We want our own tracked dredging robot: a small crawler that cleans sludge out of tanks, culverts and ponds while its operator stays on the bank. Our customers are water works and small contractors, who now drain the place and send people in with shovels. Reckon on 40 a year, at about €30,000 each to build.

It has to pass an opening 1 m wide and 1 m high, stay under 2 m long, and weigh 120 kg dry without its lines, so that a van's crane can handle it. It works down to 10 m in gritty water, with all electrics IP68, on slopes of 20 degrees, at anything from a creep to 12 m/min. One pass should clear a strip at least 650 mm wide. Stones of 25 mm mustn't choke it, and it should send 150 m³/h of thin sludge through 15 m of 100 mm hose to a tank at water level. The front end has to rise 200 mm with 20 kg of muck in it. Worn parts are changed on the bank with hand tools, and a dead robot is hauled out backwards by rope.

Our trailer stays as it is. It gives 65 l/min of oil at 20 MPa (flat-face couplings: 5/8 pressure, 3/4 return, 3/8 drain), wash water at 1 MPa, and 220 V, of which the robot may draw 150 W. The sludge hose ends in a DN100 PN16 flange. The tether, the sludge hose and the two big oil hoses each get dragged with up to 400 N; the light lines are strapped to them. The trailer's stop button cuts oil and mains, and then the robot mustn't roll off or drop its front end. We have a general metal shop with cutting, forming, machining, welding and paint, and the usual outside suppliers for castings, forgings, mouldings, extrusions, gears, rubber, printing, plating and circuit boards.

# The design

**What the trailer can feed**

Electric drive is out: 150 W runs valves and lamps only. Oil does the work. The slurry pump's motor takes 20 cm³ × 1,900 r/min = 38 l/min, the auger 125 cm³ × 120 = 15, the tracks 4 each and the lift about 1. That is 62 of the 65 l/min, before leakage. For loads I reckon with 138 kg, my estimate of the finished robot.

**Where the slurry pump stands**

A pump on the bank would be simpler, but 150 m³/h in a 100 mm hose runs at 5.3 m/s. Friction over 15 m and the speed itself take about 5.7 m, and sludge of density 1.2 from 10 m down adds 2 m. That is 7.7 of the 10 m that the air can give, before the pump's own need. So the pump goes on the head, 282 mm behind the auger's axis, and pushes.

A 180 mm half-open impeller with three vanes leaves at least 40 mm to the casing all round. Its bent-axis motor gives 58 N m, or 11.5 kW at 1,900 r/min. I estimate 200 m³/h at 12 m of head, of which the suction takes 4. Above the impeller sit a silicon carbide face seal, an oil chamber, and a greased angular-contact pair.

**Feeding a wide strip into one pump**

The cutting edge is 770 mm wide. Opposite-handed flights, 200 mm across, bring the sludge to two paddles in the middle. The grate has four slots 32 mm wide, so 25 mm stones pass.

A motor in line with the auger would stick out 215 mm beyond one cheek and make the robot about 1,055 mm wide, too much for the opening. It therefore lies above the auger, inside the hood's width, with a 1:1 chain in a closed case. At its 260 N m stall the chain pulls 260 / 0.0428 = 6.1 kN; it breaks at 48 kN. A pressure sensor in the auger's feeding line triggers reversal.

**Lifting the head, and letting a stone lift it**

Two 32/18 cylinders pull 550 mm² × 16 MPa = 8.8 kN each, on a lever of 123 to 133 mm. That is at least 2,160 N m. Head and muck, an estimated 73 kg taken at the auger's 0.39 m, ask about 280.

Counterbalance valves hold the head when the oil is cut. The lowering line is limited to 2 MPa, about 0.75 kN at the lip, and is open to the tank at the valve's centre, so a stone can push the head up.

**Tracks that pull on a slope**

On 20 degrees the robot needs 138 × 9.81 × sin 20° = 463 N, and 2,063 N with all four lines dragging at 400 N. On the track's 119 mm radius that is 123 N m per sprocket. A 50 cm³ orbital motor (40 N m) and a 4:1 gearbox give 160. Both sit inside the frame, clear of walls. Closed-centre valves hold the robot, save for leakage; there is no brake yet.

The sprocket shaft runs in two taper roller bearings. Each roller axle is held twice, in the frame plate and in a bearer. With half the robot on the roller's outer flange, it sees 677 N × 88 mm / 331 mm³ = 180 MPa, and its 420 steel is bought tempered to 600. A spring loads each idler with 17 mm × 78 N/mm = 1,330 N.

**A hull that floods**

A dry hull of this shape would displace about 100 litres, and the robot would hardly press on its tracks. So the hull is an open fairing. The electronics box inside it is sealed by an O-ring. Valve coils are potted, and lamps and sensors are bought for immersion.

**Materials and processes for forty a year**

The mass limit calls for aluminium; the same sheets in steel would weigh nearly three times as much. The cost aim and the volume rule out dies and moulds, except for the small impeller.

- Hull, hood, frames and brackets: 5052-H32, laser cut, bent where needed, TIG welded. Tabs, flanges and gussets lead loads into the sheets' planes.
- Rails, feet and rims: sawn 6063 tube. Water pipes and bail: bent 6061-T4.
- Housings, hubs and bosses: turned 6061-T6. Idler arms, electronics box and valve manifold: milled from it. The drilled manifold replaces a nest of pipes; aluminium valve bodies are usually rated to 21 MPa, so 20 is allowed.
- Pump casing, liner, duct, grate, sprockets and cutting edge: 450 HB wear plate, cut, rolled or bent. This needs no pattern, and a worn piece can be cut again.
- Impeller: investment cast in 420, because milling it from solid wastes most of the blank.
- Auger: welded 304. Shafts: turned 420. Rollers: turned acetal.

Motors, gearboxes, cylinders, cartridge valves, rubber tracks, chain, bearings, seals and hose fittings are bought.

**Lines that move, lines that get dragged**

The slurry flange stands on two stays welded to the hull's tail, so the shore hose never pulls on the head. Between pump and flange, 1.07 m of hose lies in one bow over a rest between the rails and straightens as the head rises. The pump's pressure hose makes a loop over the deck, and its return hose slides in a bell-mouthed guide.

Each big oil coupling has a strainer and stands on a welded channel. With 400 N pulling down at the coupler, the neck of each cheek sees 400 × 148 / 2 / 612 mm³ = 48 MPa, leaving the channel's floor out.

**Building and servicing it**

Weld and ream chassis, hull and hood, then paint. Bolt the hull on from below, then fit box and manifold through the hatch. Add the track frames with drives, rollers and idlers, then the tracks. Build the pump from its shaft outward, fit auger, chain and pump to the hood, and pin on head and cylinders. Hoses and lid come last.

The suction box leaves as one piece after six grate screws and seven casing bolts; these also hold the pump, which must be propped meanwhile. The cutting edge has 13 screws. A track comes off once the idler is let back and the outer wheels and the sprocket are off.

**Check against the brief**

The model that follows still lacks the changes asked for below, such as the savings of mass, the service stand and the brakes; these and the grip hold up its release.

- Opening 1 m × 1 m: met, about 900 wide and 750 high.
- Length under 2 m: met, 1,727 mm with the head level and 1,800 with it raised.
- 120 kg: missed. I estimate 138 kg without hoses. At least 18 kg must come off, plus what its own hoses, the brakes and the other changes asked for here add, and a mass list by piece has to show where; until then the van's crane mustn't lift it whole. It also needs lifting eyes, and has none yet.
- 10 m and IP68: coils, lamps, sensors and glands are rated IP68, the coils to 20 m. Lamps, sensors, glands, tether socket, box and chain cases are to be tested at depth. A case cover gives about 1 mm at depth, but its welded edge sees up to 0.1 × 132² / (2 × 3²) = 97 MPa, and welded 5052 yields at about 65; it must be 4 mm thick. How long seals and bushes last in grit is to be tested.
- 20 degrees: torque met; grip missed while lines drag. With one line dragging at 400 N the tracks need a friction of 863 / 1,272 = 0.68 even when dry, and will probably slip; all four would ask 2,063 / 1,272 = 1.62. Floats, not modelled so far, must be strapped to the lines, to keep them off the bottom; a pull test under water has to show how much drag the tracks can take.
- 12 m/min: met, 20 r/min × 0.75 m = 15. A smooth creep is to be tested.
- 650 mm strip: met, 770 at the edge and 710 over the flights.
- 25 mm stones: met at the grate's 32 mm slots.
- 150 m³/h through 15 m of hose: to be tested.
- 200 mm lift with 20 kg: met; the edge rises about 255 mm.
- Hand tools: met for the cutting edge and the tracks; missed for the suction box. A stand must carry both pump and raised head, so that neither can fall on the fitter; how it lets the box out has to be worked out, and changing the box on the bank is then to be tested.
- Hauling out: to be tested. The robot's weight at the bail's middle gives 1,354 × 132 / 4 / 785 = 57 MPa, but the closed valves, and the brakes asked for below, hold the tracks, which then drag.
- Trailer's couplings: met. Its oil flow: to be tested, as leakage may use up the 3 l/min to spare when everything runs at once. Wash water: met, 1 MPa × 20 / (2 × 2) = 5 MPa in the pipes' walls, which bear about 50 even when annealed.
- 220 V: met. 150 W: met only with a rule in the board, whose software is still to be written. Five coils and two lamps would take 137 W, or about 152 W through a supply of 90% efficiency. So the board switches one lamp off while all five coils are on: (95 + 21) / 0.9 = 129 W. Four coils and both lamps take (76 + 42) / 0.9 = 131 W.
- DN100 flange: met for the hole pattern. It is 8 mm aluminium, so the shore flange must be flat, with a full-face gasket and bolts at 40 N m. The buyer has yet to be asked whether it is; a raised face would need a thicker flange here.
- 400 N drag: met for a straight pull at the tether's eye, 400 / (2 × 11 × 6) = 3 MPa, and, pulling down, at the oil brackets, 48 MPa against the 65 of welded 5052; sideways pulls on eye and brackets, and any pull on the slurry stays, are to be worked out and tested.
- Stop: met for the head, which asks 280 / (2 × 550 × 0.123) = 2.1 MPa of valves set to 7; missed on a slope. There, leakage in the track motors may let the robot creep; how fast is to be tested. Each track motor's shaft needs a spring-applied brake of at least 123 / 4 = 31 N m, released only by the trailer's oil pressure; the 74 mm between the motors, less 14 for fitting them, leave each brake 30 mm of length, and one that short has to be found.
- €30,000: not costed; a priced parts list has to come before release. Plate, tube and bar without tooling, and standard hydraulics, serve it.

Weak spots still open: if one corner of the lip is caught and lifted, the open hood twists by an estimated 9 mm, and the pump's tabs may yield locally; both must be stiffened. At stall the auger's chain-side bearing sees about 7.6 kN, close to its static rating; a stronger one, such as a 6305, must go in, with a wider housing. The empty slurry hose may lean on the right rail with the head at its lowest; the rail needs a chafing strip there.

design.py (build123d, millimetres) builds the pieces and their assembly, and ends with product, the parts list, where each made piece names the folder of its shop programs. Its other words: bodies: what moves as one, the first standing still; joins: how the copies of a body hold; joints: a tree, each at 0 in the pose drawn; stops: copies that meet at the end of a range; loops: pins that close a linkage; couples: gears, screws, belts and cables; rolls: how it runs on the floor; springs: their two ends; cables: drawn only; order: each copy with the way it comes from, and how far; show: about six seconds of the product at work; along: threaded on before the wire is fixed; yearly: how many are made in a year; spec: the ratings, loads, sizes and flows of such a product; drives: what moves each axis; tools: tool points with their payload. Part 1 of 5:

FILE: design.py
"""Compact tracked dredging robot. x points to its left, y to its rear, z up."""
import math
from collections import namedtuple

from build123d import *


X, Y, Z, NX, NY, NZ = (1, 0, 0), (0, 1, 0), (0, 0, 1), (-1, 0, 0), (0, -1, 0), (0, 0, -1)
SIDES = (1, -1)  # left, right
COARSE = {3: 0.5, 4: 0.7, 5: 0.8, 6: 1, 8: 1.25, 10: 1.5, 12: 1.75}
CLEAR = {3: 3.4, 4: 4.5, 5: 5.5, 6: 6.6, 8: 9, 10: 11, 12: 13.5}
SUNK_HEAD = 2.24  # the head of a countersunk screw, in thread diameters
CLINCH_HOLE = 8.7  # for an M6 self-clinching nut
EDGE_BREAK = 0.3  # on the open cut edges of the pieces that are too large to tumble
ON_BASE = (Align.CENTER, Align.CENTER, Align.MIN)
FROM_TOP = (Align.CENTER, Align.CENTER, Align.MAX)


# ---------------------------------------------------------------- drawing aids
def sin(a):
    return math.sin(math.radians(a))


def cos(a):
    return math.cos(math.radians(a))


def polar(r, a, centre=(0, 0)):
    return (centre[0] + r * cos(a), centre[1] + r * sin(a))


def ring(pcd, count, first=0):
    return [polar(pcd / 2, first + 360 * k / count) for k in range(count)]


def step(point, way, length):
    return tuple(Vector(point) + Vector(way).normalized() * length)


def at(point, z=Z, x=None):
    """The place that puts a piece's origin on point and its z axis along z."""
    return Plane(origin=point, x_dir=x or (Y if abs(Vector(z).normalized().X) > 0.9 else Vector(X) - Vector(z).normalized() * Vector(z).normalized().X), z_dir=z).location


def outward(s, x, y, z):
    """A round piece on a transverse axis, on side s, its z axis pointing away from the middle."""
    return at((s * x, y, z), (s, 0, 0))


def inward(s, x, y, z):
    return at((s * x, y, z), (-s, 0, 0))


def upright(s, x, t):
    """A plate drawn in side view (y, z) that stands between x and x + t on side s."""
    return at((x if s > 0 else -x - t, 0, 0), X)


def outline(*corners):
    """A flat shape through corners (u, v) or (u, v, radius)."""
    if sum(a[0] * b[1] - a[1] * b[0] for a, b in zip(corners, corners[1:] + corners[:1])) < 0:
        corners = corners[::-1]
    face = Face(Wire.make_polygon([c[:2] for c in corners]))
    for u, v, r in [c for c in corners if len(c) > 2]:
        face = face.fillet_2d(r, [face.vertices().sort_by_distance((u, v, 0))[0]])
    return face


def stepped(z, *steps, bore=False, edge=0.5):
    """Turned profile [(diameter, z)] of steps (diameter, length) or (from, to, length), with its outer edges chamfered. Grooves stay square."""
    steps, way, points = [(s[0], s[-2], s[-1]) for s in steps], -1 if bore else 1, []
    groove = [not bore and 0 < k < len(steps) - 1 and steps[k - 1][1] > s[0] and s[1] < steps[k + 1][0] for k, s in enumerate(steps)]
    for k, (d0, d1, length) in enumerate(steps):
        first = d0 == d1 > 0 and (k == 0 or way * (d0 - steps[k - 1][1]) > 2 * edge and not groove[k - 1])
        last = d0 == d1 > 0 and (k == len(steps) - 1 or way * (d1 - steps[k + 1][0]) > 2 * edge and not groove[k + 1])
        points += [(d0 - way * 2 * edge, z), (d0, z + edge)] if first else [(d0, z)]
        z += length
        points += [(d1, z - edge), (d1 - way * 2 * edge, z)] if last else [(d1, z)]
    return [p for k, p in enumerate(points) if k == 0 or p != points[k - 1]]


def half_section(outside, bore=None):
    """The face that a turned piece is revolved from."""
    bore = bore or [(0, outside[0][1]), (0, outside[-1][1])]
    while len(bore) > 2 and bore[-1][0] == bore[-2][0] == 0 and bore[-3][0] == 0:
        bore = bore[:-2] + bore[-1:]
    return Face(Wire.make_polygon([(d / 2, 0, z) for d, z in outside + bore[::-1]]))


Bore = namedtuple("Bore", "at along d depth tap pitch tap_depth ream sink", defaults=(0, 0, 0, 0, 0))


def drilled(points, along, d, depth):
    return [Bore(p, along, d, depth) for p in points]


def reamed(points, along, d, depth):
    return [Bore(p, along, d - 0.3, depth, ream=d) for p in points]


def countersunk(points, along, m, depth):
    """Holes for ISO 10642 screws, whose heads end flush."""
    return [Bore(p, along, 1.2 * m, depth, sink=SUNK_HEAD * m) for p in points]


def tapped(points, along, m, depth, pitch=None):
    """Tapped holes; the drill goes three pitches deeper than the thread."""
    pitch = pitch or COARSE[m]
    return [Bore(p, along, round(m - pitch + 0.01, 1), depth + 3 * pitch, m, pitch, depth) for p in points]


def ported(points, along, m):
    """Ports to ISO 9974-1: the ring in a fitting's shoulder seals on the machined face round the thread."""
    return tapped(points, along, m, 12.5, 1.5)


def on_level(points, z):
    return [(*p, z) for p in points]


def drill(holes):
    """Takes the holes out of the part that is being built, each with the drill's point."""
    tools = []
    for h in holes:
        d = h.ream or h.d
        mouth = [(h.tap, -2), (h.tap, h.tap_depth), (d, h.tap_depth)] if h.tap else [(h.sink, -2), (h.sink, 0), (d, (h.sink - d) / 2)] if h.sink else [(d, -2)]
        tools.append(at(h.at, h.along) * Solid.revolve(half_section(mouth + [(d, h.depth)], [(0, -2), (0, h.depth + 0.3 * h.d)]), 360, Axis.Z))
    for tool in tools:
        add(tool, mode=Mode.SUBTRACT)


def threads(holes):
    return [{"male": False, "d": h.tap, "pitch": h.pitch, "from": h.at, "to": step(h.at, h.along, h.tap_depth)} for h in holes if h.tap]


def thread(male, d, pitch, z0, z1):
    return [{"male": male, "d": d, "pitch": pitch, "from": (0, 0, z0), "to": (0, 0, z1)}]


def keyway(bore, width, depth, z0, z1):
    """The room of a DIN 6885 key in a hub, on the +x side."""
    return Solid.make_box(bore / 2 + depth, width, z1 - z0, Plane((0, -width / 2, z0)))


def key_slot(d, width, depth, z0, z1):
    """A round-ended key seat in a shaft, on the +x side."""
    half = (z1 - z0) / 2
    plane = Plane((d / 2 - depth, 0, z0 + half), x_dir=Z, z_dir=X)
    r = width / 2
    edges = [Edge.make_line((r - half, -r), (half - r, -r)), Edge.make_three_point_arc((half - r, -r), (half, 0), (half - r, r)),
             Edge.make_line((half - r, r), (r - half, r)), Edge.make_three_point_arc((r - half, r), (-half, 0), (r - half, -r))]
    return Solid.extrude(plane * Face(Wire(edges)), Vector(X) * (depth + 3))


def bend_section(centre, a, b, t):
    """The section of a bend: an arc about centre from a to b, t thick outward."""
    r, mid = (a - centre).length, ((a + b) / 2 - centre).normalized()
    far = [centre + (p - centre) * ((r + t) / r) for p in (a, b)]
    return Face(Wire([Edge.make_three_point_arc(a, centre + mid * r, b), Edge.make_line(b, far[1]),
                      Edge.make_three_point_arc(far[1], centre + mid * (r + t), far[0]), Edge.make_line(far[0], a)]))


def cut_edges(plate):
    """The edges round the outline and the windows of a flat plate, on both of its faces."""
    return ShapeList(edge for face in plate.faces().filter_by(Plane.XY) for wire in face.wires() if len(wire.edges()) > 1 for edge in wire.edges())


def folded(path, t, r, halves, middles=None, broken=False):
    """Flats and bends of a sheet that lies to the left of path [(y, z)], with inner radius r, and a half width and a middle in x at each corner.
    broken: the cut edges of the face away from the path are chamfered."""
    spans = [(m - h, m + h) for h, m in zip(halves, middles or [0] * len(halves))]
    points = [Vector(0, *p) for p in path]
    ways = [(b - a).normalized() for a, b in zip(points, points[1:])]
    lefts = [Vector(X).cross(w) for w in ways]
    turns = [0, *[math.atan2(a.cross(b).X, a.dot(b)) for a, b in zip(ways, ways[1:])], 0]
    backs = [(r + t * (turn > 0)) * math.tan(abs(turn) / 2) for turn in turns]
    solids, ends = [], []
    for k, way in enumerate(ways):
        a, b = points[k] + way * backs[k], points[k + 1] - way * backs[k + 1]
        wa, wb = [[u + (v - u) * (p - points[k]).length / (points[k + 1] - points[k]).length for u, v in zip(spans[k], spans[k + 1])] for p in (a, b)]
        ends.append((a, b, wa, wb))
        corners = [p + (x, 0, 0) for p, x in ((a, wa[0]), (a, wa[1]), (b, wb[1]), (b, wb[0]))]
        flat = Solid.extrude(Face(Wire.make_polygon(corners)), lefts[k] * t)
        free = [side for side, cut in enumerate((True, k == 0, True, k == len(ways) - 1)) if cut]
        rim = [flat.edges().sort_by_distance((corners[side - 1] + corners[side]) / 2 + lefts[k] * t)[0] for side in free]
        solids.append(flat.chamfer(EDGE_BREAK, None, rim) if broken else flat)
    for k in range(1, len(ways)):
        inner, low, high = t * (turns[k] > 0), max(ends[k - 1][3][0], ends[k][2][0]), min(ends[k - 1][3][1], ends[k][2][1])
        a, b = ends[k - 1][1] + lefts[k - 1] * inner, ends[k][0] + lefts[k] * inner
        section = bend_section(a + lefts[k - 1] * math.copysign(r, turns[k]), a, b, t)
        solids.append(Solid.extrude(section.moved(Location((low, 0, 0))), (high - low, 0, 0)))
    return solids


def flange(a, b, out, t, height, broken=False):
    """Bend and flange, turned up 90 degrees at radius t from the edge a-b of a sheet that lies on z = 0."""
    a, b, out, up = Vector(a), Vector(b), Vector(out), Vector(Z)
    leg = [a + out * u + up * v for u, v in ((t, 2 * t), (2 * t, 2 * t), (2 * t, height), (t, height))]
    wall = Solid.extrude(Face(Wire.make_polygon(leg)), b - a)
    rim = wall.edges().filter_by(lambda edge: edge.length > t + 1 and edge.center().Z > 2 * t + 1)
    return [Solid.extrude(bend_section(a + up * 2 * t, a + up * t, leg[0], t), b - a), wall.chamfer(EDGE_BREAK, None, rim) if broken else wall]


def beside(a, b, share, offset):
    """The point a share of the way from a to b, moved to the left of that line."""
    length = math.dist(a, b)
    return (a[0] + (b[0] - a[0]) * share - (b[1] - a[1]) * offset / length, a[1] + (b[1] - a[1]) * share + (b[0] - a[0]) * offset / length)


def course(corners, r):
    """[(point, direction)] at the ends of the straights of a line through corners, rounded to radius r."""
    points = [Vector(c) for c in corners]
    ways = [(b - a).normalized() for a, b in zip(points, points[1:])]
    marks = [(points[0], ways[0])]
    for corner, a, b in zip(points[1:], ways, ways[1:]):
        back = r * math.tan(math.radians(a.get_angle(b)) / 2)
        marks += [(corner - a * back, a), (corner + b * back, b)]
    return marks + [(points[-1], ways[-1])]


def bent_tube(corners, r, d, bore=0):
    marks = course(corners, r)
    edges = [Edge.make_tangent_arc(a, way, b) if k % 2 else Edge.make_line(a, b) for k, ((a, way), (b, _)) in enumerate(zip(marks, marks[1:]))]
    plane = Plane(marks[0][0], z_dir=marks[0][1])
    return Solid.sweep(Face(Wire.make_circle(d / 2, plane), [Wire.make_circle(bore / 2, plane)] if bore else []), Wire(edges))


def rod(point, way, d, length):
    return Solid.make_cylinder(d / 2, length, Plane(point, z_dir=way))


def hexagon(af, z0, z1):
    return Solid.extrude(Face(Wire.make_polygon(on_level(ring(af / cos(30), 6), z0))), (0, 0, z1 - z0))


# ---------------------------------------------------------------- standard parts
CAP_HEAD = {3: 5.5, 4: 7, 5: 8.5, 6: 10, 8: 13, 10: 16}
HEX_HEAD = {5: (8, 3.5), 6: (10, 4), 8: (13, 5.3), 10: (16, 6.4), 12: (18, 7.5)}
LOCK_NUT = {6: (5.2, 7), 8: (6.8, 9.2), 10: (8.4, 11.4), 12: (10.8, 14.4)}
BEARINGS = {6902: (15, 28, 7), 6001: (12, 28, 8), 6004: (20, 42, 12), 6205: (25, 52, 15), 7205: (25, 52, 15), 32006: (30, 55, 17)}


def make_cap_screw(m, length):  # ISO 4762
    with BuildPart() as p:
        Cylinder(CAP_HEAD[m] / 2, m, align=ON_BASE)
        Cylinder(m / 2, length, align=FROM_TOP)
        add(hexagon(0.8 * m, 0.45 * m, m), mode=Mode.SUBTRACT)
    return p.part


def make_hex_bolt(m, length):  # ISO 4017
    with BuildPart() as p:
        add(hexagon(HEX_HEAD[m][0], 0, HEX_HEAD[m][1]))
        Cylinder(m / 2, length, align=FROM_TOP)
    return p.part


def make_button_screw(m, length):  # ISO 7380
    with BuildPart() as p:
        revolve(half_section([(m, -length), (m, 0), (1.75 * m, 0), (1.75 * m, 0.1 * m), (1.4 * m, 0.35 * m), (0.75 * m, 0.55 * m)]), Axis.Z)
        add(hexagon(0.55 * m, 0.2 * m, m), mode=Mode.SUBTRACT)
    return p.part


def make_sunk_screw(m, length):  # ISO 10642
    with BuildPart() as p:
        revolve(half_section([(m, -length), (m, (1 - SUNK_HEAD) * m / 2), (SUNK_HEAD * m, 0)]), Axis.Z)
        add(hexagon(0.6 * m, -0.4 * m, 0), mode=Mode.SUBTRACT)
    return p.part


def make_tapping_screw():  # ISO 7049, 4.2 x 9.5
    with BuildPart() as p:
        revolve(half_section([(0.8, -9.5), (4.2, -6.1), (4.2, 0), (8, 0), (8, 2), (5.2, 3.5)]), Axis.Z)
    return p.part


def make_stud(m, length):  # threaded rod, set screw
    with BuildPart() as p:
        Cylinder(m / 2, length, align=FROM_TOP)
    return p.part


def make_nut(m, af, height, collar=0):
    with BuildPart() as p:
        add(hexagon(af, 0, height))
        if collar:
            Cylinder(0.45 * af, collar, align=ON_BASE)
        Hole(m / 2)
    return p.part


def make_lock_nut(m):  # ISO 7040
    return make_nut(m, HEX_HEAD[m][0], *LOCK_NUT[m])


def make_sleeve(bore, d, length):  # washers, seals, sawn tube
    with BuildPart() as p:
        Cylinder(d / 2, length, align=ON_BASE)
        Hole(bore / 2)
    return p.part


def make_clinch_nut():
    with BuildPart() as p:
        revolve(half_section([(CLINCH_HOLE, -0.9), (CLINCH_HOLE, 0), (11, 0), (11, 4)], [(6, -0.9), (6, 4)]), Axis.Z)
    return p.part


def make_slotted_nut(m, d, face):  # DIN 981 KM; its narrow face, on z = 0, bears on a bearing's inner ring
    with BuildPart() as p:
        revolve(half_section([(face, 0), (d, (d - face) / 2 * sin(30) / cos(30)), (d, 7)], [(m, 0), (m, 7)]), Axis.Z)
        with PolarLocations(d / 2, 4):
            Box(4, 5, 14, mode=Mode.SUBTRACT)
    return p.part


def make_inner_ring(number):
    d, outer, width = BEARINGS[number]
    with BuildPart() as p:
        revolve(half_section([(d + 0.32 * (outer - d), 0), (d + 0.32 * (outer - d), width)], stepped(0, (d, width), bore=True, edge=0.3)), Axis.Z)
    return p.part


def make_outer_ring(number):
    d, outer, width = BEARINGS[number]
    with BuildPart() as p:
        revolve(half_section(stepped(0, (outer, width), edge=0.3), [(d + 0.32 * (outer - d) + 0.6, 0), (d + 0.32 * (outer - d) + 0.6, width)]), Axis.Z)
    return p.part


def make_shaft_seal(bore, d, width=7):  # DIN 3760
    with BuildPart() as p:
        revolve(half_section(stepped(0, (d, width)), [(bore + 4, 0), (bore + 0.1, 2), (bore + 0.1, 3), (d - 4, 3), (d - 4, width)]), Axis.Z)
    return p.part


def make_o_ring(bore, cord):
    with BuildPart() as p:
        Torus((bore + cord) / 2, cord / 2)
    return p.part


def make_grease_nipple():  # DIN 71412 A
    with BuildPart() as p:
        revolve(half_section([(6, -5.5), (6, 0), (5, 0), (5, 6), (6.5, 7), (6.5, 8.5), (4, 10.5)]), Axis.Z)
        add(hexagon(7, 0, 3))
    return p.part


def make_anode():  # a disc with its stud cast in; the paint is left off under it
    with BuildPart() as p:
        revolve(half_section([(6, -17), (6, 0), (40, 0), (34, 12)]), Axis.Z)
    return p.part


def make_key(width, height, length):  # DIN 6885 A; it lies along z, and stands on x = 0
    with BuildPart() as p:
        with BuildSketch(Plane((0, 0, length / 2), x_dir=Z, z_dir=X)):
            SlotOverall(length, width)
        extrude(amount=height)
    return p.part


def make_gland(m, af, length, bore):
    with BuildPart() as p:
        revolve(half_section([(m, -8), (m, 5.5), (af + 1.7, 5.5), (af + 1.7, length - 5), (m, length)]), Axis.Z)
        add(hexagon(af, 0, 3.5))
        Hole(bore / 2)
    return p.part


# Hose fittings: stud thread (ISO 9974-2, pitch 1.5, with a sealing ring in the shoulder), hose diameter, length over the port's face
Fitting = namedtuple("Fitting", "m hose length")
SMALL, MEDIUM, LARGE = Fitting(14, 11, 36), Fitting(14, 15, 46), Fitting(18, 21, 52)
STUD = 10
ELBOW_RISE, ELBOW_REACH = 30, 34


def make_hose_end(f):
    with BuildPart() as p:
        revolve(half_section([(f.m, -STUD), (f.m, 17), (f.hose + 3.5, 17), (f.hose + 3.5, f.length)]), Axis.Z)
        add([hexagon(f.m + 3, 0, 6), hexagon(f.m + 3, 8, 16)])
        Hole(f.m / 4)
    return p.part


def make_hose_elbow(f, rise=ELBOW_RISE, reach=ELBOW_REACH, dip=0):
    """The hose leaves along +x. dip: the length of a tube below the stud."""
    with BuildPart() as p:
        Cylinder(f.m / 2, STUD, align=FROM_TOP)
        Cylinder(f.m / 4 + 1, STUD + dip, align=FROM_TOP)
        add(hexagon(f.m + 3, 0, 10))
        add(bent_tube([(0, 0, 5), (0, 0, rise), (reach - 2, 0, rise)], f.m, f.m - 1))
        add(rod((f.m + 2, 0, rise), X, f.hose + 3.5, reach - f.m - 2))
        add(bent_tube([(0, 0, -STUD - dip), (0, 0, rise), (reach, 0, rise)], f.m, f.m / 2), mode=Mode.SUBTRACT)
    return p.part


# ---------------------------------------------------------------- tracks
TRACK_X, TRACK_W = 325, 150
LINK_PITCH, SPROCKET_TEETH = 50, 15
WHEEL_R, CARCASS, LUG_H, HORN_H = 115, 14, 16, 14
HORN_IN, HORN_OUT = 5.5, 17.5  # from the belt's middle
AXLE_Z = WHEEL_R + CARCASS + LUG_H
IDLER_Y, WHEEL_BASE = 20, 900
SPROCKET_Y = IDLER_Y + WHEEL_BASE
LINKS = 2 * WHEEL_BASE // LINK_PITCH + SPROCKET_TEETH
CORD_R = LINK_PITCH * SPROCKET_TEETH / (2 * math.pi)
ROLLER_D, ROLLER_PITCH = 70, 107
ROLLER_Z = AXLE_Z - WHEEL_R + ROLLER_D / 2
CARRIER = (450, 2 * AXLE_Z - ROLLER_Z)
ROLLERS = [(first + k * ROLLER_PITCH, ROLLER_Z) for first in (158, 498) for k in range(3)] + [CARRIER]


def on_track(links):
    """The place on the belt's inner face so many links on from its rearmost point; local x points out of the loop."""
    bow, s = math.pi * CORD_R, (links * LINK_PITCH + math.pi * CORD_R / 2) % (LINKS * LINK_PITCH)
    half, s = divmod(s, bow + WHEEL_BASE)
    turn = Rot(0, 0, 180 * half)
    return turn * Pos(WHEEL_BASE / 2 - max(s - bow, 0), 0) * Rot(0, 0, 180 * min(s / bow, 1) - 90) * Pos(WHEEL_R, 0)


def make_rubber_track():
    with BuildPart() as p:
        with BuildSketch():
            SlotCenterToCenter(WHEEL_BASE, 2 * (WHEEL_R + CARCASS))
            SlotCenterToCenter(WHEEL_BASE, 2 * WHEEL_R, mode=Mode.SUBTRACT)
        extrude(amount=TRACK_W / 2, both=True)
        lug = outline((CARCASS - 2, -13), (CARCASS + LUG_H, -8), (CARCASS + LUG_H, 8), (CARCASS - 2, 13))
        horn = outline((2, -11), (-HORN_H, -5), (-HORN_H, 5), (2, 11))
        for s in SIDES:  # the two rows of lugs are staggered by half a link
            add([on_track(k + (s > 0) / 2) * Pos(0, 0, 6 * s) * Solid.extrude(lug, (0, 0, s * (TRACK_W / 2 - 6))) for k in range(LINKS)])
            add([on_track(k + 0.5) * Pos(0, 0, HORN_IN * s) * Solid.extrude(horn, (0, 0, (HORN_OUT - HORN_IN) * s)) for k in range(LINKS)])
        add([on_track(k) * Solid.make_box(CARCASS + 6, 26, 10, Plane((-3, -13, -5))) for k in range(LINKS)], mode=Mode.SUBTRACT)  # sprocket holes
    return p.part


# Track frame: an inner plate with two shelves, closed by the side plate. Each lower roller's axle stands in the inner plate and in a bearer under the lower shelf
FRAME_X, FRAME_T = 241, 5
FRAME_FACE = FRAME_X + FRAME_T
SIDE_X, THIN, SKIN = 385, 2, 1.5
SIDE_FRONT, SIDE_REAR, SIDE_TOP = 147, 750, 212
SHELF_LOW, SHELF_HIGH, LIP = 103, 187, 22
SHELF_Y = (SIDE_FRONT + SIDE_REAR) / 2
SIDE_SCREW_Y, SIDE_SCREW_IN = (-230, -80, 80, 230), 14
SIDE_SCREWS = [(SHELF_Y + y, z) for z in (SHELF_LOW + SIDE_SCREW_IN, SHELF_HIGH - SIDE_SCREW_IN) for y in SIDE_SCREW_Y]
FRAME_BOLT_Y, FRAME_BOLT_Z = (311, SPROCKET_Y - 74, SPROCKET_Y + 74), (85, 205)
FRAME_BOLTS = [(y, z) for y in FRAME_BOLT_Y for z in FRAME_BOLT_Z]
DRIVE_PILOT, DRIVE_SCREWS = 55, ring(88, 6, 30)
GUIDE_Y, SEAT_Y, END_Y = (155, 235), 415, 720
GUIDE_T, SEAT_PLATE_T, END_T = 5, 6, 3
AXLE_M, AXLE_D, FRAME_ANODE = 10, 17, (762, 84)
BEARER_X, BEARER_T, BEARER_LOW = 285, 4, 48
ARM_W, ARM_H, ARM_LENGTH = 30, 24, 245


def make_frame_plate(broken=True):
    top, low = FRAME_BOLT_Z[1] + 15, ROLLER_Z - 15
    rises = [SHELF_LOW - 13, FRAME_BOLT_Z[0] - 15, *[SHELF_LOW - 13] * 3]  # between the rollers
    arches = [corner for (a, _), (b, _), z in zip(ROLLERS, ROLLERS[1:], rises) for corner in ((a + 13, low, 12), (a + 30, z, 12), (b - 30, z, 12), (b - 13, low, 12))]
    with BuildPart() as p:
        with BuildSketch():
            add(outline((136, SHELF_LOW - 13, 15), (ROLLERS[0][0] - 14, low, 12), *arches, (730, low, 12), (750, 70, 20), (1009, 70, 12), (1009, top, 12), (800, top, 20), (760, 195, 20), (490, 195, 10),
                        (464, 241, 13), (436, 241, 13), (410, 195, 10), (345, 195, 10), (330, top, 10), (292, top, 10), (277, 195, 10), (136, 195, 15)))
            with Locations(*ROLLERS):
                Circle(AXLE_M / 2 + 0.25, mode=Mode.SUBTRACT)
            with Locations(FRAME_ANODE):
                Circle(CLEAR[6] / 2, mode=Mode.SUBTRACT)
            with Locations(*FRAME_BOLTS):
                Circle(CLEAR[8] / 2, mode=Mode.SUBTRACT)
            for y, length, height in ((195, 56, 64), (325, 154, 64), (490, 124, 64), (638, 138, 64), (782, 92, 74)):
                with Locations((y, AXLE_Z)):
                    RectangleRounded(length, height, 18, mode=Mode.SUBTRACT)
            with Locations((SPROCKET_Y, AXLE_Z)):
                Circle(DRIVE_PILOT / 2 + 0.1, mode=Mode.SUBTRACT)
                with Locations(*DRIVE_SCREWS):
                    Circle(CLEAR[6] / 2, mode=Mode.SUBTRACT)
        extrude(amount=FRAME_T)
        if broken:
            chamfer(cut_edges(p.part), EDGE_BREAK)
    return p.part


def make_frame_shelf():
    half, depth, bearer = (SIDE_REAR - SIDE_FRONT) / 2, SIDE_X - FRAME_FACE, BEARER_X + BEARER_T / 2 - FRAME_FACE
    with BuildPart() as p:
        Box(depth - 2 * THIN, 2 * half, THIN, align=(Align.MIN, Align.CENTER, Align.MIN))
        add(flange((depth - 2 * THIN, -half, 0), (depth - 2 * THIN, half, 0), X, THIN, LIP))
        add([rod((depth - 3, y, SIDE_SCREW_IN), X, 3.3, 4) for y in SIDE_SCREW_Y], mode=Mode.SUBTRACT)
        with BuildSketch():  # silt washes out here, either side of the bearer
            for y, length in ((0, 44), (82, 72), (166, 72), (243, 36)):
                for x0, x1 in ((8, bearer - 9), (bearer + 9, depth - 12)):
                    with Locations(*{((x0 + x1) / 2, s * y) for s in SIDES}):
                        RectangleRounded(x1 - x0, length, 11)
        extrude(amount=THIN, mode=Mode.SUBTRACT)
    return p.part


def make_roller_bearer():
    front, rear = ROLLERS[0][0] - AXLE_D, ROLLERS[-2][0] + AXLE_D
    with BuildPart() as p:
        with BuildSketch():
            add(outline((SIDE_FRONT, SHELF_LOW), (front, BEARER_LOW, 15), (rear, BEARER_LOW, 15), (rear, SHELF_LOW)))
            with Locations(*ROLLERS[:-1]):
                Circle(AXLE_D / 2 + 0.1, mode=Mode.SUBTRACT)
            for y, length in ((202, 44), (FRAME_BOLT_Y[0] + 7, 58), (454, 40), (551, 58), (658, 58)):  # a socket reaches the frame's bolt through the second
                with Locations((y, 80)):
                    SlotOverall(length, 28, mode=Mode.SUBTRACT)
        extrude(amount=BEARER_T)
    return p.part


def make_carrier_lug():  # the bearer of the upper roller
    y, z = CARRIER
    with BuildPart() as p:
        with BuildSketch():
            add(outline((SEAT_Y - 6, SHELF_HIGH), (y + 24, SHELF_HIGH), (y + 15, z + 17, 14), (y - 13, z + 17, 14)))
            with Locations(CARRIER):
                Circle(AXLE_D / 2 + 0.1, mode=Mode.SUBTRACT)
        extrude(amount=BEARER_T)
    return p.part


def make_bulkhead(t, opening):
    high = SHELF_HIGH - SHELF_LOW - 2 * THIN
    with BuildPart() as p:
        with BuildSketch():
            with Locations((FRAME_FACE - TRACK_X, 0)):
                Rectangle(112, high, align=(Align.MIN, Align.CENTER))
            add(opening, mode=Mode.SUBTRACT)
            with Locations((-47, 0)):
                SlotOverall(54, 34, rotation=90, mode=Mode.SUBTRACT)
        extrude(amount=t / 2, both=True)
    return p.part


def make_guide_bulkhead():
    return make_bulkhead(GUIDE_T, Rectangle(ARM_W + 0.5, ARM_H + 0.5))


def make_spring_bulkhead():
    return make_bulkhead(SEAT_PLATE_T, Circle(CLEAR[12] / 2))


def make_end_bulkhead():
    return make_bulkhead(END_T, SlotOverall(54, 34, rotation=90))


def make_side_plate(broken=True):
    with BuildPart() as p:
        with BuildSketch():
            add(outline((SIDE_FRONT, SHELF_LOW, 3), (SIDE_REAR + 8, SHELF_LOW, 3), (SIDE_REAR - 4, AXLE_Z + 12, 150), (SIDE_REAR, SIDE_TOP, 3), (SIDE_FRONT, SIDE_TOP, 3)))
            with Locations(CARRIER):
                Circle(ROLLER_D / 2 + 3, mode=Mode.SUBTRACT)
            with Locations(*SIDE_SCREWS):
                Circle(2.4, mode=Mode.SUBTRACT)
        extrude(amount=SKIN)
        if broken:
            chamfer(cut_edges(p.part), EDGE_BREAK)
    return p.part


# Rollers: a spool on two bearings and a steel axle, packed with grease between two seals whose lips face the water. Its two inner flanges straddle the track's horns
ROLLER_X, ROLLER_END, ROLLER_FACE, ROLLER_SEAL_W = BEARER_X + BEARER_T + 2, 387, 390, 5
HORN_PLAY, ROLLER_WAIST, ROLLER_SEAT = 3, 36, 28
ROLLER_GAP = 2 * (HORN_OUT + HORN_PLAY)
ROLLER_BEARING_X = (ROLLER_X + ROLLER_SEAL_W + 0.5, ROLLER_END - ROLLER_SEAL_W - 9)
roller_outside = stepped(0, (ROLLER_D, TRACK_X - ROLLER_GAP / 2 - ROLLER_X), (42, ROLLER_WAIST, 3), (ROLLER_WAIST, ROLLER_GAP - 6), (ROLLER_WAIST, 42, 3), (ROLLER_D, 9),
                         (38, ROLLER_FACE - TRACK_X - ROLLER_GAP / 2 - 30), (38, 46, 10), (ROLLER_D, 11), edge=1)
roller_bore = stepped(0, (ROLLER_SEAT - 0.1, ROLLER_BEARING_X[0] + 7 - ROLLER_X), (24, ROLLER_BEARING_X[1] - ROLLER_BEARING_X[0] - 7), (ROLLER_SEAT - 0.1, ROLLER_END - ROLLER_BEARING_X[1]),
                      (54, ROLLER_FACE - ROLLER_END), bore=True)
SHOULDER_D, SHOULDER_LENGTH, AXLE_FLATS = 15, 16, 13  # a spanner holds the axle here while its nut is tightened
AXLE_NECK = BEARER_X - 3 - FRAME_FACE
roller_axle_outside = stepped(-12, (AXLE_M, 7.5), (7.7, 2.5), (AXLE_M, 2), (SHOULDER_D, AXLE_NECK - 2), (SHOULDER_D, AXLE_D, 2), (AXLE_D, ROLLER_BEARING_X[0] - FRAME_FACE - AXLE_NECK), (15.01, 7), (15.01, 14.5, 1),
                              (14.5, 13, ROLLER_BEARING_X[1] - ROLLER_BEARING_X[0] - 8), (12, 14), edge=0.3)
roller_axle_thread = (AXLE_M, COARSE[AXLE_M], -12, -4.5)
roller_axle_holes = tapped([(0, 0, roller_axle_outside[-1][1])], NZ, 6, 12)
roller_collar_outside = stepped(0, (AXLE_D, 6.5), (26, 2.5), edge=0.3)  # the outer seal runs on it, and its rim keeps gravel off; it is set with sealant
roller_collar_bore = [(12.65, 0), (12.05, 0.3), (12.05, 6.3), (CLEAR[6], 6.3), (CLEAR[6], 9)]


def make_roller():
    with BuildPart() as p:
        revolve(half_section(roller_outside, roller_bore), Axis.Z)
    return p.part


def make_roller_axle():
    with BuildPart() as p:
        revolve(half_section(roller_axle_outside), Axis.Z)
        with Locations(*[(0, s * (AXLE_FLATS / 2 + 2), 0) for s in SIDES]):
            Box(SHOULDER_D, 4, SHOULDER_LENGTH, align=ON_BASE, mode=Mode.SUBTRACT)
        drill(roller_axle_holes)
    return p.part


def make_roller_collar():
    with BuildPart() as p:
        revolve(half_section(roller_collar_outside, roller_collar_bore), Axis.Z)
    return p.part


# Idlers: two welded wheels on a live axle, one each side of a sprung arm
RIM_IN, RIM_W, RIM_T = 21, 42, 3
WEB_IN, WEB_T = 45, 3
ARM_FACE, SEAL_W = ARM_W / 2, 7
EYE_FACE = ARM_FACE + SEAL_W  # the eye is packed with grease, and holds a seal outside each bearing
HUB_IN = EYE_FACE + 1
idler_sleeve_outside, idler_sleeve_bore = stepped(ARM_FACE, (25, HUB_IN - ARM_FACE)), stepped(ARM_FACE, (20, HUB_IN - ARM_FACE), bore=True, edge=0.3)  # the seal runs on it; it is set with sealant
idler_hub_outside = stepped(HUB_IN, (32, WEB_IN + WEB_T - HUB_IN), (92, 3), (60, 2), (60, 52, 5), (52, 8))
idler_hub_bore = [(21, HUB_IN), (20, HUB_IN + 0.5), (20, 50), (CLEAR[8], 50), (CLEAR[8], idler_hub_outside[-1][1])]
IDLER_EYE, IDLER_SEAT, IDLER_LIP, IDLER_FLOOR = 56, 41.98, 36, 3  # a bearing goes in from each side, up to the lip
idler_axle_outside = stepped(-49, (19.98, 49 - IDLER_FLOOR), (25, 2 * IDLER_FLOOR), (19.98, 49 - IDLER_FLOOR))
idler_axle_holes = tapped([(0, 0, 49)], NZ, 8, 16) + tapped([(0, 0, -49)], Z, 8, 16)
# A stretched track is taken up by letting the arm out, until the head of a screw in its side meets the front guide; the lowered hood then still clears the lugs by 6
TAKE_UP, ARM_WEB = 15, 8
ARM_STOP = (GUIDE_Y[0] + GUIDE_T / 2 + TAKE_UP + CAP_HEAD[6] / 2 - IDLER_Y, 0, ARM_FACE)
idler_arm_holes = tapped([(ARM_LENGTH, 0, 0)], NX, 12, 24) + tapped([ARM_STOP], NZ, 6, 12)
SPRING = dict(wire=7, outer=38, active_coils=9, free_length=120, fitted_length=103)  # 78 N/mm: 1,330 N on the idler, more than a track pulls before it slips
RECOIL, SEAT_T = 10, 4
ROD_IN, ROD_LENGTH = 22, 210  # the nut behind the bulkhead lets the arm out, and the other nut sets the spring again
SPRING_Y = SEAT_Y - SEAT_PLATE_T / 2 - SPRING["fitted_length"]
spring_seat_outside = stepped(-SEAT_T, (40, SEAT_T), (20, SPRING["fitted_length"] - RECOIL))  # its sleeve ends the idler's recoil
spring_seat_bore = stepped(-SEAT_T, (12.5, SEAT_T + SPRING["fitted_length"] - RECOIL), bore=True)


def make_wheel_rim():
    return make_sleeve(2 * (WHEEL_R - RIM_T), 2 * WHEEL_R, RIM_W)


def make_idler_web():
    with BuildPart() as p:
        with BuildSketch():
            Circle(WHEEL_R - RIM_T - 0.1)
            Circle(16.1, mode=Mode.SUBTRACT)
            with PolarLocations(0, 3, 90):  # three spokes stay
                SlotArc(Edge.make_three_point_arc(*[polar(77, a) for a in (-24, 0, 24)]), 48, mode=Mode.SUBTRACT)
        extrude(amount=WEB_T)
    return p.part


def make_idler_hub():
    with BuildPart() as p:
        revolve(half_section(idler_hub_outside, idler_hub_bore), Axis.Z)
    return p.part


def make_idler_sleeve():
    with BuildPart() as p:
        revolve(half_section(idler_sleeve_outside, idler_sleeve_bore), Axis.Z)
    return p.part


def make_idler_axle():
    with BuildPart() as p:
        revolve(half_section(idler_axle_outside), Axis.Z)
        drill(idler_axle_holes)
    return p.part


def idler_arm_outline():
    with BuildSketch() as s:
        Circle(IDLER_EYE / 2)
        Rectangle(ARM_LENGTH, ARM_H, align=(Align.MIN, Align.CENTER))
        fillet([v for v in s.vertices() if 0 < v.X < IDLER_EYE / 2 and abs(v.Y) > 1], 15)
    return s.sketch


def idler_arm_recess():
    return Pos(92, 0) * SlotOverall(108, 13)


def make_idler_arm():  # a recess in each side leaves a web between its flanges
    recess = idler_arm_recess()
    with BuildPart() as p:
        extrude(idler_arm_outline(), amount=ARM_FACE, both=True)
        Cylinder(IDLER_EYE / 2, 2 * EYE_FACE)
        for s in SIDES:
            extrude(Pos(0, 0, s * ARM_WEB / 2) * recess, amount=s * ARM_FACE, mode=Mode.SUBTRACT)
        seat = [(IDLER_LIP, IDLER_FLOOR), (IDLER_SEAT, IDLER_FLOOR), (IDLER_SEAT, EYE_FACE - 0.5), (IDLER_SEAT + 1, EYE_FACE)]
        revolve(half_section([(d, -z) for d, z in seat[::-1]] + seat), Axis.Z, mode=Mode.SUBTRACT)
        drill(idler_arm_holes)
    return p.part


def make_spring_seat():
    with BuildPart() as p:
        revolve(half_section(spring_seat_outside, spring_seat_bore), Axis.Z)
    return p.part


def make_track_spring():
    return make_sleeve(SPRING["outer"] - 2 * SPRING["wire"], SPRING["outer"], SPRING["fitted_length"])


# Track drives: orbital motor, planetary gearbox, and the sprocket's shaft in two taper roller bearings. z counts from the frame plate's outer face.
GEAR_RATIO, GEARBOX_LENGTH, TRACK_MOTOR_LENGTH = 4, 82, 122
TAPER_Z, DRIVE_SEAL_Z = (8, 38), 56
SPROCKET_T, SPROCKET_RIM, SPOKE_W = 6, 10, 11
SPROCKET_Z = TRACK_X - FRAME_FACE - SPROCKET_T / 2
SPROCKET_SCREWS, COVER_SCREWS = ring(56, 6), ring(126, 10)
# The gearbox's pilot reaches through the frame plate and seals in the housing's bore, which is filled with grease
PILOT_LENGTH, PILOT_GROOVE = FRAME_T + 7, (51.8, FRAME_T + 2, FRAME_T + 4.7)  # diameter, from, to
drive_housing_outside = stepped(0, (102, 7), (66, 57))
drive_housing_bore = stepped(0, (54.95, 25), (48, 13), (54.95, 26), bore=True, edge=1)
NIPPLE_AT = (33, 0, 31.5)
drive_housing_holes = drilled(on_level(DRIVE_SCREWS, 7), NZ, CLEAR[6], 8) + tapped([NIPPLE_AT], NX, 6, 11)
FLANGE_D = 72
drive_shaft_outside = stepped(-46, (24.98, 44), (30, 9), (27.5, 3), (30, 45), (37, 11), (FLANGE_D, 10), (36, 5))
drive_shaft_thread = (30, 1.5, -2, 7)
drive_shaft_holes = tapped(on_level(SPROCKET_SCREWS, SPROCKET_Z), NZ, 8, 13) + drilled(on_level(ring(54, 6, 30), SPROCKET_Z), NZ, 11, 11)  # the plain ones lighten it
drive_shaft_core = drilled([(0, 0, drive_shaft_outside[-1][1])], NZ, 21, 66)
drive_key = (25, 8, 4, -44, -8)  # shaft, width, depth, from, to
HUB_LENGTH = WEB_IN - SPROCKET_T / 2
sprocket_hub_outside = stepped(0, (FLANGE_D, HUB_LENGTH), (40, WEB_T - 0.5))
sprocket_hub_bore = stepped(0, (42, HUB_LENGTH - 4), (34, WEB_T + 3.5), bore=True)
sprocket_hub_holes = drilled(on_level(SPROCKET_SCREWS, HUB_LENGTH), NZ, CLEAR[8], HUB_LENGTH + 1)
HUB_FLUTES, HUB_FLUTE_D, HUB_FLUTE_LENGTH = ring(FLANGE_D - 6, len(SPROCKET_SCREWS), 30), 16, HUB_LENGTH - 8  # between the screws
sprocket_web_holes = tapped(on_level(COVER_SCREWS, WEB_T), NZ, 3, WEB_T + 2)
COVER_D, COVER_T, COVER_SEAT, SCALLOP_D = 140, 13, 5, 16
hub_cover_outside = stepped(0, (COVER_D, COVER_T))
hub_cover_bore = [(105, 0), (104, 0.5), (104, 10), (0, 10), (0, COVER_T)]
COVER_RING = (40, 3, 1)  # a ring groove round its middle: diameter, width and depth
hub_cover_holes = drilled(on_level(COVER_SCREWS, COVER_SEAT), NZ, CLEAR[3], COVER_SEAT + 1)
gearbox_holes = tapped(on_level(DRIVE_SCREWS, 0), NZ, 6, 15) + tapped([(0, y, -GEARBOX_LENGTH) for y in (40, -40)], Z, 8, 14)
TRACK_PORTS, TRACK_MOTOR_PILOT = (-80, -106), 63  # two-bolt flange, holes 80 apart
track_motor_holes = ported([(-31, 0, z) for z in TRACK_PORTS], X, SMALL.m)


def make_drive_housing():
    with BuildPart() as p:
        revolve(half_section(drive_housing_outside, drive_housing_bore), Axis.Z)
        drill(drive_housing_holes)
    return p.part


def make_drive_shaft():
    with BuildPart() as p:
        revolve(half_section(drive_shaft_outside), Axis.Z)
        drill(drive_shaft_holes + drive_shaft_core)
        add(key_slot(*drive_key), mode=Mode.SUBTRACT)
    return p.part


def make_sprocket():
    with BuildSketch() as spoked:
        Circle(WHEEL_R - SPROCKET_RIM)
        Circle(FLANGE_D / 2 + 4, mode=Mode.SUBTRACT)
        with PolarLocations(0, 5):
            Rectangle(WHEEL_R, SPOKE_W, align=(Align.MIN, Align.CENTER), mode=Mode.SUBTRACT)
        fillet(spoked.vertices(), 8)
    windows = spoked.sketch
    with BuildPart() as p:
        with BuildSketch():
            Circle(WHEEL_R)
            with PolarLocations(WHEEL_R, SPROCKET_TEETH):
                add(outline((-3, -11), (12, -4, 2), (12, 4, 2), (-3, 11)))
            add(windows, mode=Mode.SUBTRACT)
            Circle(18.1, mode=Mode.SUBTRACT)
            with Locations(*SPROCKET_SCREWS):
                Circle(CLEAR[8] / 2, mode=Mode.SUBTRACT)
        extrude(amount=SPROCKET_T)
    return p.part


def make_sprocket_hub():
    with BuildPart() as p:
        revolve(half_section(sprocket_hub_outside, sprocket_hub_bore), Axis.Z)
        with BuildSketch(Plane.XY.offset(HUB_LENGTH)):
            with PolarLocations(math.hypot(*HUB_FLUTES[0]) + HUB_FLUTE_D / 2, len(HUB_FLUTES), 30):
                SlotCenterToCenter(HUB_FLUTE_D, HUB_FLUTE_D)
        extrude(amount=-HUB_FLUTE_LENGTH, mode=Mode.SUBTRACT)
        drill(sprocket_hub_holes)
    return p.part


def make_sprocket_web():
    with BuildPart() as p:
        with BuildSketch():
            Circle(WHEEL_R - RIM_T - 0.1)
            Circle(20.1, mode=Mode.SUBTRACT)
            with Locations(*SPROCKET_SCREWS):
                Circle(CLEAR[8] / 2 - 0.2, mode=Mode.SUBTRACT)
            with PolarLocations(88, 10, 18):
                Circle(16, mode=Mode.SUBTRACT)
        extrude(amount=WEB_T)
        drill(sprocket_web_holes)
    return p.part


def make_hub_cover():
    with BuildPart() as p:
        revolve(half_section(hub_cover_outside, hub_cover_bore), Axis.Z)
        with BuildSketch(Plane.XY.offset(COVER_SEAT)):
            with PolarLocations(COVER_SCREWS[0][0] + SCALLOP_D / 2, len(COVER_SCREWS)):
                SlotCenterToCenter(SCALLOP_D, SCALLOP_D)
        extrude(amount=COVER_T, mode=Mode.SUBTRACT)
        middle, width, depth = COVER_RING
        with Locations((0, 0, COVER_T - depth)):
            add(make_sleeve(middle - width, middle + width, depth), mode=Mode.SUBTRACT)
        drill(hub_cover_holes)
    return p.part


def make_gearbox_housing():  # z = 0 on its output face; the motor's pilot seals in it
    pilot, (groove, start, end) = DRIVE_PILOT - 0.1, PILOT_GROOVE
    with BuildPart() as p:
        revolve(half_section([(100, -GEARBOX_LENGTH), (100, -62), (86, -62), (86, -20), (102, -20), (102, 0), (pilot, 0), (pilot, start), (groove, start), (groove, end), (pilot, end), (pilot, PILOT_LENGTH)],
                             [(TRACK_MOTOR_PILOT, -GEARBOX_LENGTH), (TRACK_MOTOR_PILOT, -78), (32.1, -78), (32.1, -70), (44.2, -70), (44.2, -60), (32.1, -60), (32.1, -56), (70, -56), (70, -22), (40.1, -22), (40.1, 2),
                              (47, 2), (47, PILOT_LENGTH)]), Axis.Z)
        drill(gearbox_holes)
    return p.part


def make_gearbox_carrier():  # planet carrier with the hollow output
    with BuildPart() as p:
        revolve(half_section([(68, -55.8), (68, -22.2), (40, -22.2), (40, 0)], [(25, -55.8), (25, 0)]), Axis.Z)
        add(keyway(25, 8, 3.3, -42, 0), mode=Mode.SUBTRACT)
    return p.part


def make_gearbox_sun():
    with BuildPart() as p:
        revolve(half_section([(32, -77), (32, -69.8), (44, -69.8), (44, -60.2), (32, -60.2), (32, -56.2), (24, -56.2), (24, -43)], [(16, -77), (16, -54), (0, -54), (0, -43)]), Axis.Z)
        add(keyway(16, 5, 2.3, -77, -58), mode=Mode.SUBTRACT)
    return p.part


def make_track_motor():  # z = 0 on its flange
    with BuildPart() as p:
        with BuildSketch(Plane.XY.offset(-10)):
            add(outline((-34, 0, 30), (0, -72, 12), (34, 0, 30), (0, 72, 12)))
            Circle(34)
            with Locations((0, 40), (0, -40)):
                Circle(CLEAR[8] / 2, mode=Mode.SUBTRACT)
        extrude(amount=10)
        revolve(half_section([(60, -TRACK_MOTOR_LENGTH), (60, -5), (TRACK_MOTOR_PILOT, -5), (TRACK_MOTOR_PILOT, 3.5)]), Axis.Z)
        with Locations((-16, 0, -93)):
            Box(30, 44, 52)
        for s, z in zip(SIDES, TRACK_PORTS):  # a relief valve from each port to the other
            add(at((-20, s * 22, z), (0, s, 0)) * hexagon(19, 0, 18))
        revolve(half_section([(24.2, -50), (24.2, -10), (16.1, -10), (16.1, 3.5)]), Axis.Z, mode=Mode.SUBTRACT)
        drill(track_motor_holes)
    return p.part


def make_track_motor_shaft():
    with BuildPart() as p:
        revolve(half_section([(24, -49.8), (24, -10.2), (16, -10.2), (16, 27)]), Axis.Z)
        add(keyway(16, 5, 2, 7, 23))
    return p.part


# ---------------------------------------------------------------- chassis
PLATE_T, CROSS_FLANGE, CROSS_BOLT_IN, CROSS_LOW = 3, 36, 22, 68
RAIL, RAIL_T, RAIL_R, RAIL_X, RAIL_Z, RAIL_FRONT = 40, 2, 3, 194, 280, 140
RAIL_REAR = FRAME_BOLT_Y[2] + CROSS_BOLT_IN
HULL_Z = 380
ARM_X = RAIL_X + RAIL / 2
FOOT_Y, FOOT_LENGTH, FOOT_H, FOOT_R, FOOT_BOLTS = (144, 896), 44, HULL_Z - RAIL_Z - RAIL, 4, (11, 33)  # under the nose and the tail; they take the cylinders' pull
HULL_BOLTS = [(x, y) for y in FRAME_BOLT_Y[:2] for x in (-150, 0, 150)] + [(s * ARM_X, y + bolt) for s in SIDES for y in FOOT_Y for bolt in FOOT_BOLTS]
HULL_HOLE, BRACE_X = 7.5, 227
SOCKET_HOLE = 16  # a socket reaches the hull's bolts through rail and foot
hull_foot_holes = drilled([(0, FOOT_H / 2, bolt) for bolt in FOOT_BOLTS], NY, HULL_HOLE, PLATE_T + 1) + drilled([(0, -FOOT_H / 2, bolt) for bolt in FOOT_BOLTS], Y, SOCKET_HOLE, PLATE_T + 1)
rail_holes = drilled([(0, RAIL / 2, y + bolt - RAIL_FRONT) for y in FOOT_Y for bolt in FOOT_BOLTS], NY, SOCKET_HOLE, RAIL + 1)
PIVOT, PIVOT_D, LUG_T = (110, 345), 20, 6
# The shore's slurry line is bolted to a flange behind the hull's tail, which points up toward the surface. The hose from the pump is 105 longer than its way with the head at work:
# it lies in one wide bow to the right, on a rest between the rails, and straightens as the head rises
OUTLET_D, OUTLET_T = 102, 3.6  # takes 4 inch hose
OUTLET_AT, OUTLET_TILT = (1220, 470), 40  # the middle of the flange's back
OUTLET_WAY = (0, *polar(1, OUTLET_TILT))
CUFF_LENGTH, CUFF_GRIP = 60, 50
HOSE_GROOVES, HOSE_GROOVE_W, HOSE_GROOVE_D = (10, 21, 32), 6, 101  # from a spigot's end; the clamp presses the hose into them
OUTLET_FLANGE_T = 8  # flat-faced; the shore line has a flat flange and a full-face rubber gasket, and its bolts take 40 N m
COLLAR_D, COLLAR_T, COLLAR_SCREWS = 148, 3, ring(132, 4, 45)  # the pipe's steel collar lies flush in the flange's face, so that the slurry meets no aluminium
COLLAR_SEAT_D, COLLAR_SEAT_Z = COLLAR_D + 0.6, OUTLET_FLANGE_T - COLLAR_T

OUTLET_LENGTH = CUFF_GRIP + 5 + OUTLET_FLANGE_T
outlet_collar_holes = countersunk(on_level(COLLAR_SCREWS, COLLAR_T), NZ, 4, COLLAR_T + 1)
outlet_flange_holes = tapped(on_level(COLLAR_SCREWS, COLLAR_SEAT_Z), NZ, 4, COLLAR_SEAT_Z + 2)
STAY_T, STAY_END, STAY_BAR, STAY_TOP = 3, 100, 24, 492  # two stays carry the flange, each behind a gusset of the tail
STAY_FOOT, STAY_HEAD = [polar(STAY_END / 2, OUTLET_TILT + a, OUTLET_AT) for a in (-90, 90)]
STAY_BRACE_BAR, STAY_BRACE_ANGLE = 16, 34  # a cross on top of the stays takes the shore line's pull to the side
REST_X, REST_Y, REST_Z, REST_D, REST_T, REST_BEND = 222, 700, 160, 16, 1.5, 40  # it keeps the hose off the tracks and their motors
hose_rest_corners = [(-REST_X, REST_Y, RAIL_Z), (-REST_X, REST_Y, REST_Z), (REST_X, REST_Y, REST_Z), (REST_X, REST_Y, RAIL_Z)]
CROSS_HIGH = 222  # the top of a cross plate's side flanges
WINDOW_LOW, SADDLE_Z = 62, 225  # the hose passes through a window in each cross plate, and rises through a saddle in the rear plate


def make_cross_plate(rear=False, broken=True):
    half, top = FRAME_X - 2 * PLATE_T, RAIL_Z + RAIL if rear else HULL_Z - 2 * PLATE_T
    low = [(150, 100, 20), (185, CROSS_LOW, 10)] if rear else [(165, WINDOW_LOW - 18, 20), (205, CROSS_LOW, 10)]
    left = [*low, (half, CROSS_LOW), (half, CROSS_HIGH), (half - 8, RAIL_Z), (RAIL_X, RAIL_Z), (RAIL_X, top)] + [(165, top, 20), (70, SADDLE_Z, 50)] * rear
    with BuildPart() as p:
        with BuildSketch():
            add(outline(*left, *[(-c[0], *c[1:]) for c in left[::-1]]))
            if rear:
                with Locations((150, 180), (-150, 180)):
                    RectangleRounded(96, 120, 30, mode=Mode.SUBTRACT)
                with Locations((0, 160)):
                    SlotOverall(150, 70, mode=Mode.SUBTRACT)
            else:
                add(outline((190, WINDOW_LOW, 60), (190, 250, 25), (150, 338, 25), (-150, 338, 25), (-190, 250, 25), (-190, WINDOW_LOW, 60)), mode=Mode.SUBTRACT)
        extrude(amount=PLATE_T)
        if broken:
            chamfer(cut_edges(p.part).filter_by(lambda edge: abs(edge.center().X) < half - 1 and (rear or edge.center().Y < top - 1)), EDGE_BREAK)
        for s in SIDES:
            add(flange((s * half, CROSS_LOW, 0), (s * half, CROSS_HIGH, 0), (s, 0, 0), PLATE_T, CROSS_FLANGE, broken))
            add([rod((s * half, z, CROSS_BOLT_IN), (s, 0, 0), CLEAR[8], 10) for z in FRAME_BOLT_Z], mode=Mode.SUBTRACT)
        if not rear:
            add(flange((-175, top, 0), (175, top, 0), Y, PLATE_T, CROSS_FLANGE, broken))
            add([rod((x, top, CROSS_BOLT_IN), Y, HULL_HOLE, 10) for x, _ in HULL_BOLTS[:3]], mode=Mode.SUBTRACT)
    return p.part


def make_rear_plate(broken=True):
    return make_cross_plate(True, broken)


def make_chassis_rail():
    with BuildPart() as p:
        with BuildSketch():
            RectangleRounded(RAIL, RAIL, RAIL_R)
            RectangleRounded(RAIL - 2 * RAIL_T, RAIL - 2 * RAIL_T, RAIL_R - RAIL_T, mode=Mode.SUBTRACT)
        extrude(amount=RAIL_REAR - RAIL_FRONT)
        chamfer(cut_edges(p.part), EDGE_BREAK)
        drill(rail_holes)
    return p.part


def make_hull_foot():
    with BuildPart() as p:
        with BuildSketch():
            RectangleRounded(RAIL, FOOT_H, FOOT_R)
            RectangleRounded(RAIL - 2 * PLATE_T, FOOT_H - 2 * PLATE_T, FOOT_R - PLATE_T, mode=Mode.SUBTRACT)
        extrude(amount=FOOT_LENGTH)
        drill(hull_foot_holes)
    return p.part


def make_rail_brace():  # leads the tracks' pull into the rail
    front, rear = FRAME_BOLT_Y[1] - CROSS_BOLT_IN + PLATE_T, RAIL_REAR - PLATE_T
    with BuildPart() as p:
        extrude(outline((front, 216), (front + 30, 216), (SPROCKET_Y, 275, 60), (rear - 30, 216), (rear, 216), (rear, RAIL_Z), (front, RAIL_Z)), amount=PLATE_T)
    return p.part


pivot_lug_holes = reamed([(*PIVOT, LUG_T)], NZ, PIVOT_D, LUG_T + 2)


def make_pivot_lug():
    with BuildPart() as p:
        extrude(outline((86, 300, 12), (130, RAIL_Z + 6), (176, RAIL_Z + 6, 4), (176, HULL_Z, 4), (86, HULL_Z, 12)), amount=LUG_T)
        drill(pivot_lug_holes)
    return p.part


def mitre_plane(length, mitre):
    """The cut at the far end of a tube; its long side lies toward +x."""
    return Plane(origin=(0, 0, length), z_dir=(-sin(mitre), 0, cos(mitre)))


def make_hose_spigot(length, mitre=0):
    """The hose goes over the end at z = 0"""
    grooves = [(d, z) for start in HOSE_GROOVES for d, z in ((OUTLET_D, start), (HOSE_GROOVE_D, start), (HOSE_GROOVE_D, start + HOSE_GROOVE_W), (OUTLET_D, start + HOSE_GROOVE_W))]
    with BuildPart() as p:
        revolve(half_section([(OUTLET_D, 0), *grooves, (OUTLET_D, 2 * length)], [(OUTLET_D - 2 * OUTLET_T, z) for z in (0, 2 * length)]), Axis.Z)
        split(bisect_by=mitre_plane(length, mitre), keep=Keep.BOTTOM)
    return p.part


def make_outlet_pipe():
    return make_hose_spigot(OUTLET_LENGTH)


def make_outlet_collar(sunk=True):  # its screws are set with sealant
    with BuildPart() as p:
        add(make_sleeve(OUTLET_D + 0.4, COLLAR_D, COLLAR_T))
        drill(outlet_collar_holes if sunk else [])
    return p.part


def make_outlet_stay(broken=True):
    wall = HULL_REAR[0] + THIN
    plate = outline((wall, FLOOR_TOP), STAY_FOOT, STAY_HEAD, (wall, STAY_TOP))
    with BuildPart() as p:
        with BuildSketch() as s:
            add(plate)
            offset(plate, -STAY_BAR, mode=Mode.SUBTRACT)
            fillet(s.face().inner_wires()[0].vertices(), 10)
        extrude(amount=STAY_T)
        if broken:
            chamfer(cut_edges(p.part), EDGE_BREAK)
    return p.part


def make_stay_brace():
    with BuildPart() as p:
        with BuildSketch() as s:
            for side in SIDES:
                Rectangle(STAY_BRACE_BAR, 5 * BAIL_HALF, rotation=side * STAY_BRACE_ANGLE)
            Rectangle(2 * BAIL_HALF, 5 * BAIL_HALF, mode=Mode.INTERSECT)
            fillet(s.vertices().sort_by_distance((0, 0, 0))[:4], 10)
        extrude(amount=STAY_T)
    return p.part


def make_hose_rest():
    with BuildPart() as p:
        add(bent_tube(hose_rest_corners, REST_BEND, REST_D, REST_D - 2 * REST_T))
    return p.part


def make_hose_cuff():  # the end of the slurry hose with its T-bolt clamp
    with BuildPart() as p:
        revolve(half_section([(112, 0), (112, 11), (115, 11), (115, 41), (112, 41), (112, CUFF_LENGTH)], [(OUTLET_D, 0), (OUTLET_D, CUFF_LENGTH)]), Axis.Z)
        add(rod((61, -22, 26), Y, 12, 44))
    return p.part


def make_outlet_flange(machined=True):  # DN100 PN16 hole pattern
    with BuildPart() as p:
        with BuildSketch():
            Circle(110)
            Circle(OUTLET_D / 2 + 8, mode=Mode.SUBTRACT)  # clears the collar's weld
            with PolarLocations(90, 8, 22.5):
                Circle(9, mode=Mode.SUBTRACT)
        extrude(amount=OUTLET_FLANGE_T)
        if machined:
            with Locations((0, 0, COLLAR_SEAT_Z)):
                Cylinder(COLLAR_SEAT_D / 2, COLLAR_T, align=ON_BASE, mode=Mode.SUBTRACT)
            drill(outlet_flange_holes)
    return p.part


# ---------------------------------------------------------------- hull: a flooded fairing, welded corner to corner
LEVELS = (HULL_Z, 497, 509, 580)  # floor, top of the walls, foot of the slopes, deck
HULL_HALF = (366, 366, 303, 242)  # inside, at each level
HULL_FRONT = (124, 124, 208, 283)
HULL_REAR = (944, 944, 893, 862)
HULL_BEND = 3
NOSE_Y = HULL_FRONT[0] - THIN
NOSE_PATH = list(zip(HULL_FRONT, LEVELS))
FLOOR_T = 3
FLOOR_TOP = HULL_Z + FLOOR_T
DECK_LOW, DECK_Z = 581.5, 596
TAIL_PATH = list(zip(HULL_REAR, (*LEVELS[:3], DECK_LOW - 0.8)))
DECK_HALF, DECK_FRONT, DECK_REAR = HULL_HALF[3] + 2.5, HULL_FRONT[3] - 2.5, HULL_REAR[3] + 2.5
DECK_Y = (DECK_FRONT + DECK_REAR) / 2
LID_W, LID_L, LID_Y, LID_LAND = 410, 460, 566, 26
GASKET_T, SQUEEZED = 2, 1.6  # as cut, and as tightened
LID_SCREWS = [((LID_W - LID_LAND) * (i / 4 - 0.5), (LID_L - LID_LAND) * (j / 5 - 0.5)) for i in range(5) for j in range(6) if i in (0, 4) or j in (0, 5)]


def on_nose(x, flat, share, offset=THIN):
    """A point on the outside of the nose: on its wall (0), ledge (1) or slope (2)."""
    return (x, *beside(NOSE_PATH[flat], NOSE_PATH[flat + 1], share, offset))


def on_tail(x, flat, share, offset=THIN):
    return (x, *beside(TAIL_PATH[flat], TAIL_PATH[flat + 1], share, -offset))


def normal(on, flat):
    return tuple(Vector(on(0, flat, 0, 1)) - Vector(on(0, flat, 0, 0)))


AUGER_UNIONS = [on_nose(-215, 0, 0.52), on_nose(148, 0, 0.52)]
LIFT_HOLES = [(s * 258, NOSE_Y, z) for s in SIDES for z in (450, 417)]
GROMMET_D, LIFT_GROMMET_D, HOSE_GROMMET_D = 18, 25, 30  # the crimped end of each hose passes its grommet
RETURN_HOLE, PRESSURE_UNION = on_nose(112, 1, 0.7), on_nose(63, 2, 0.65)
DRAIN_HOLE = on_nose(-170, 2, 0.3)
LAMP_X, LAMP_Z, LAMP_FACE, LAMP_D, LAMP_DEPTH = 236, 592, 126, 116, 42
LAMP_HOLES = [on_nose(s * LAMP_X, 2, 0.25) for s in SIDES]
COUPLING_X, COUPLING_Z = 182, 604
SUPPLY_HOLES = [on_tail(s * COUPLING_X, 1, 0.48) for s in SIDES]
TETHER_HOLE, DRAIN_UNION = on_tail(150, 0, 0.4), on_tail(-150, 0, 0.6)  # either side of the slurry outlet
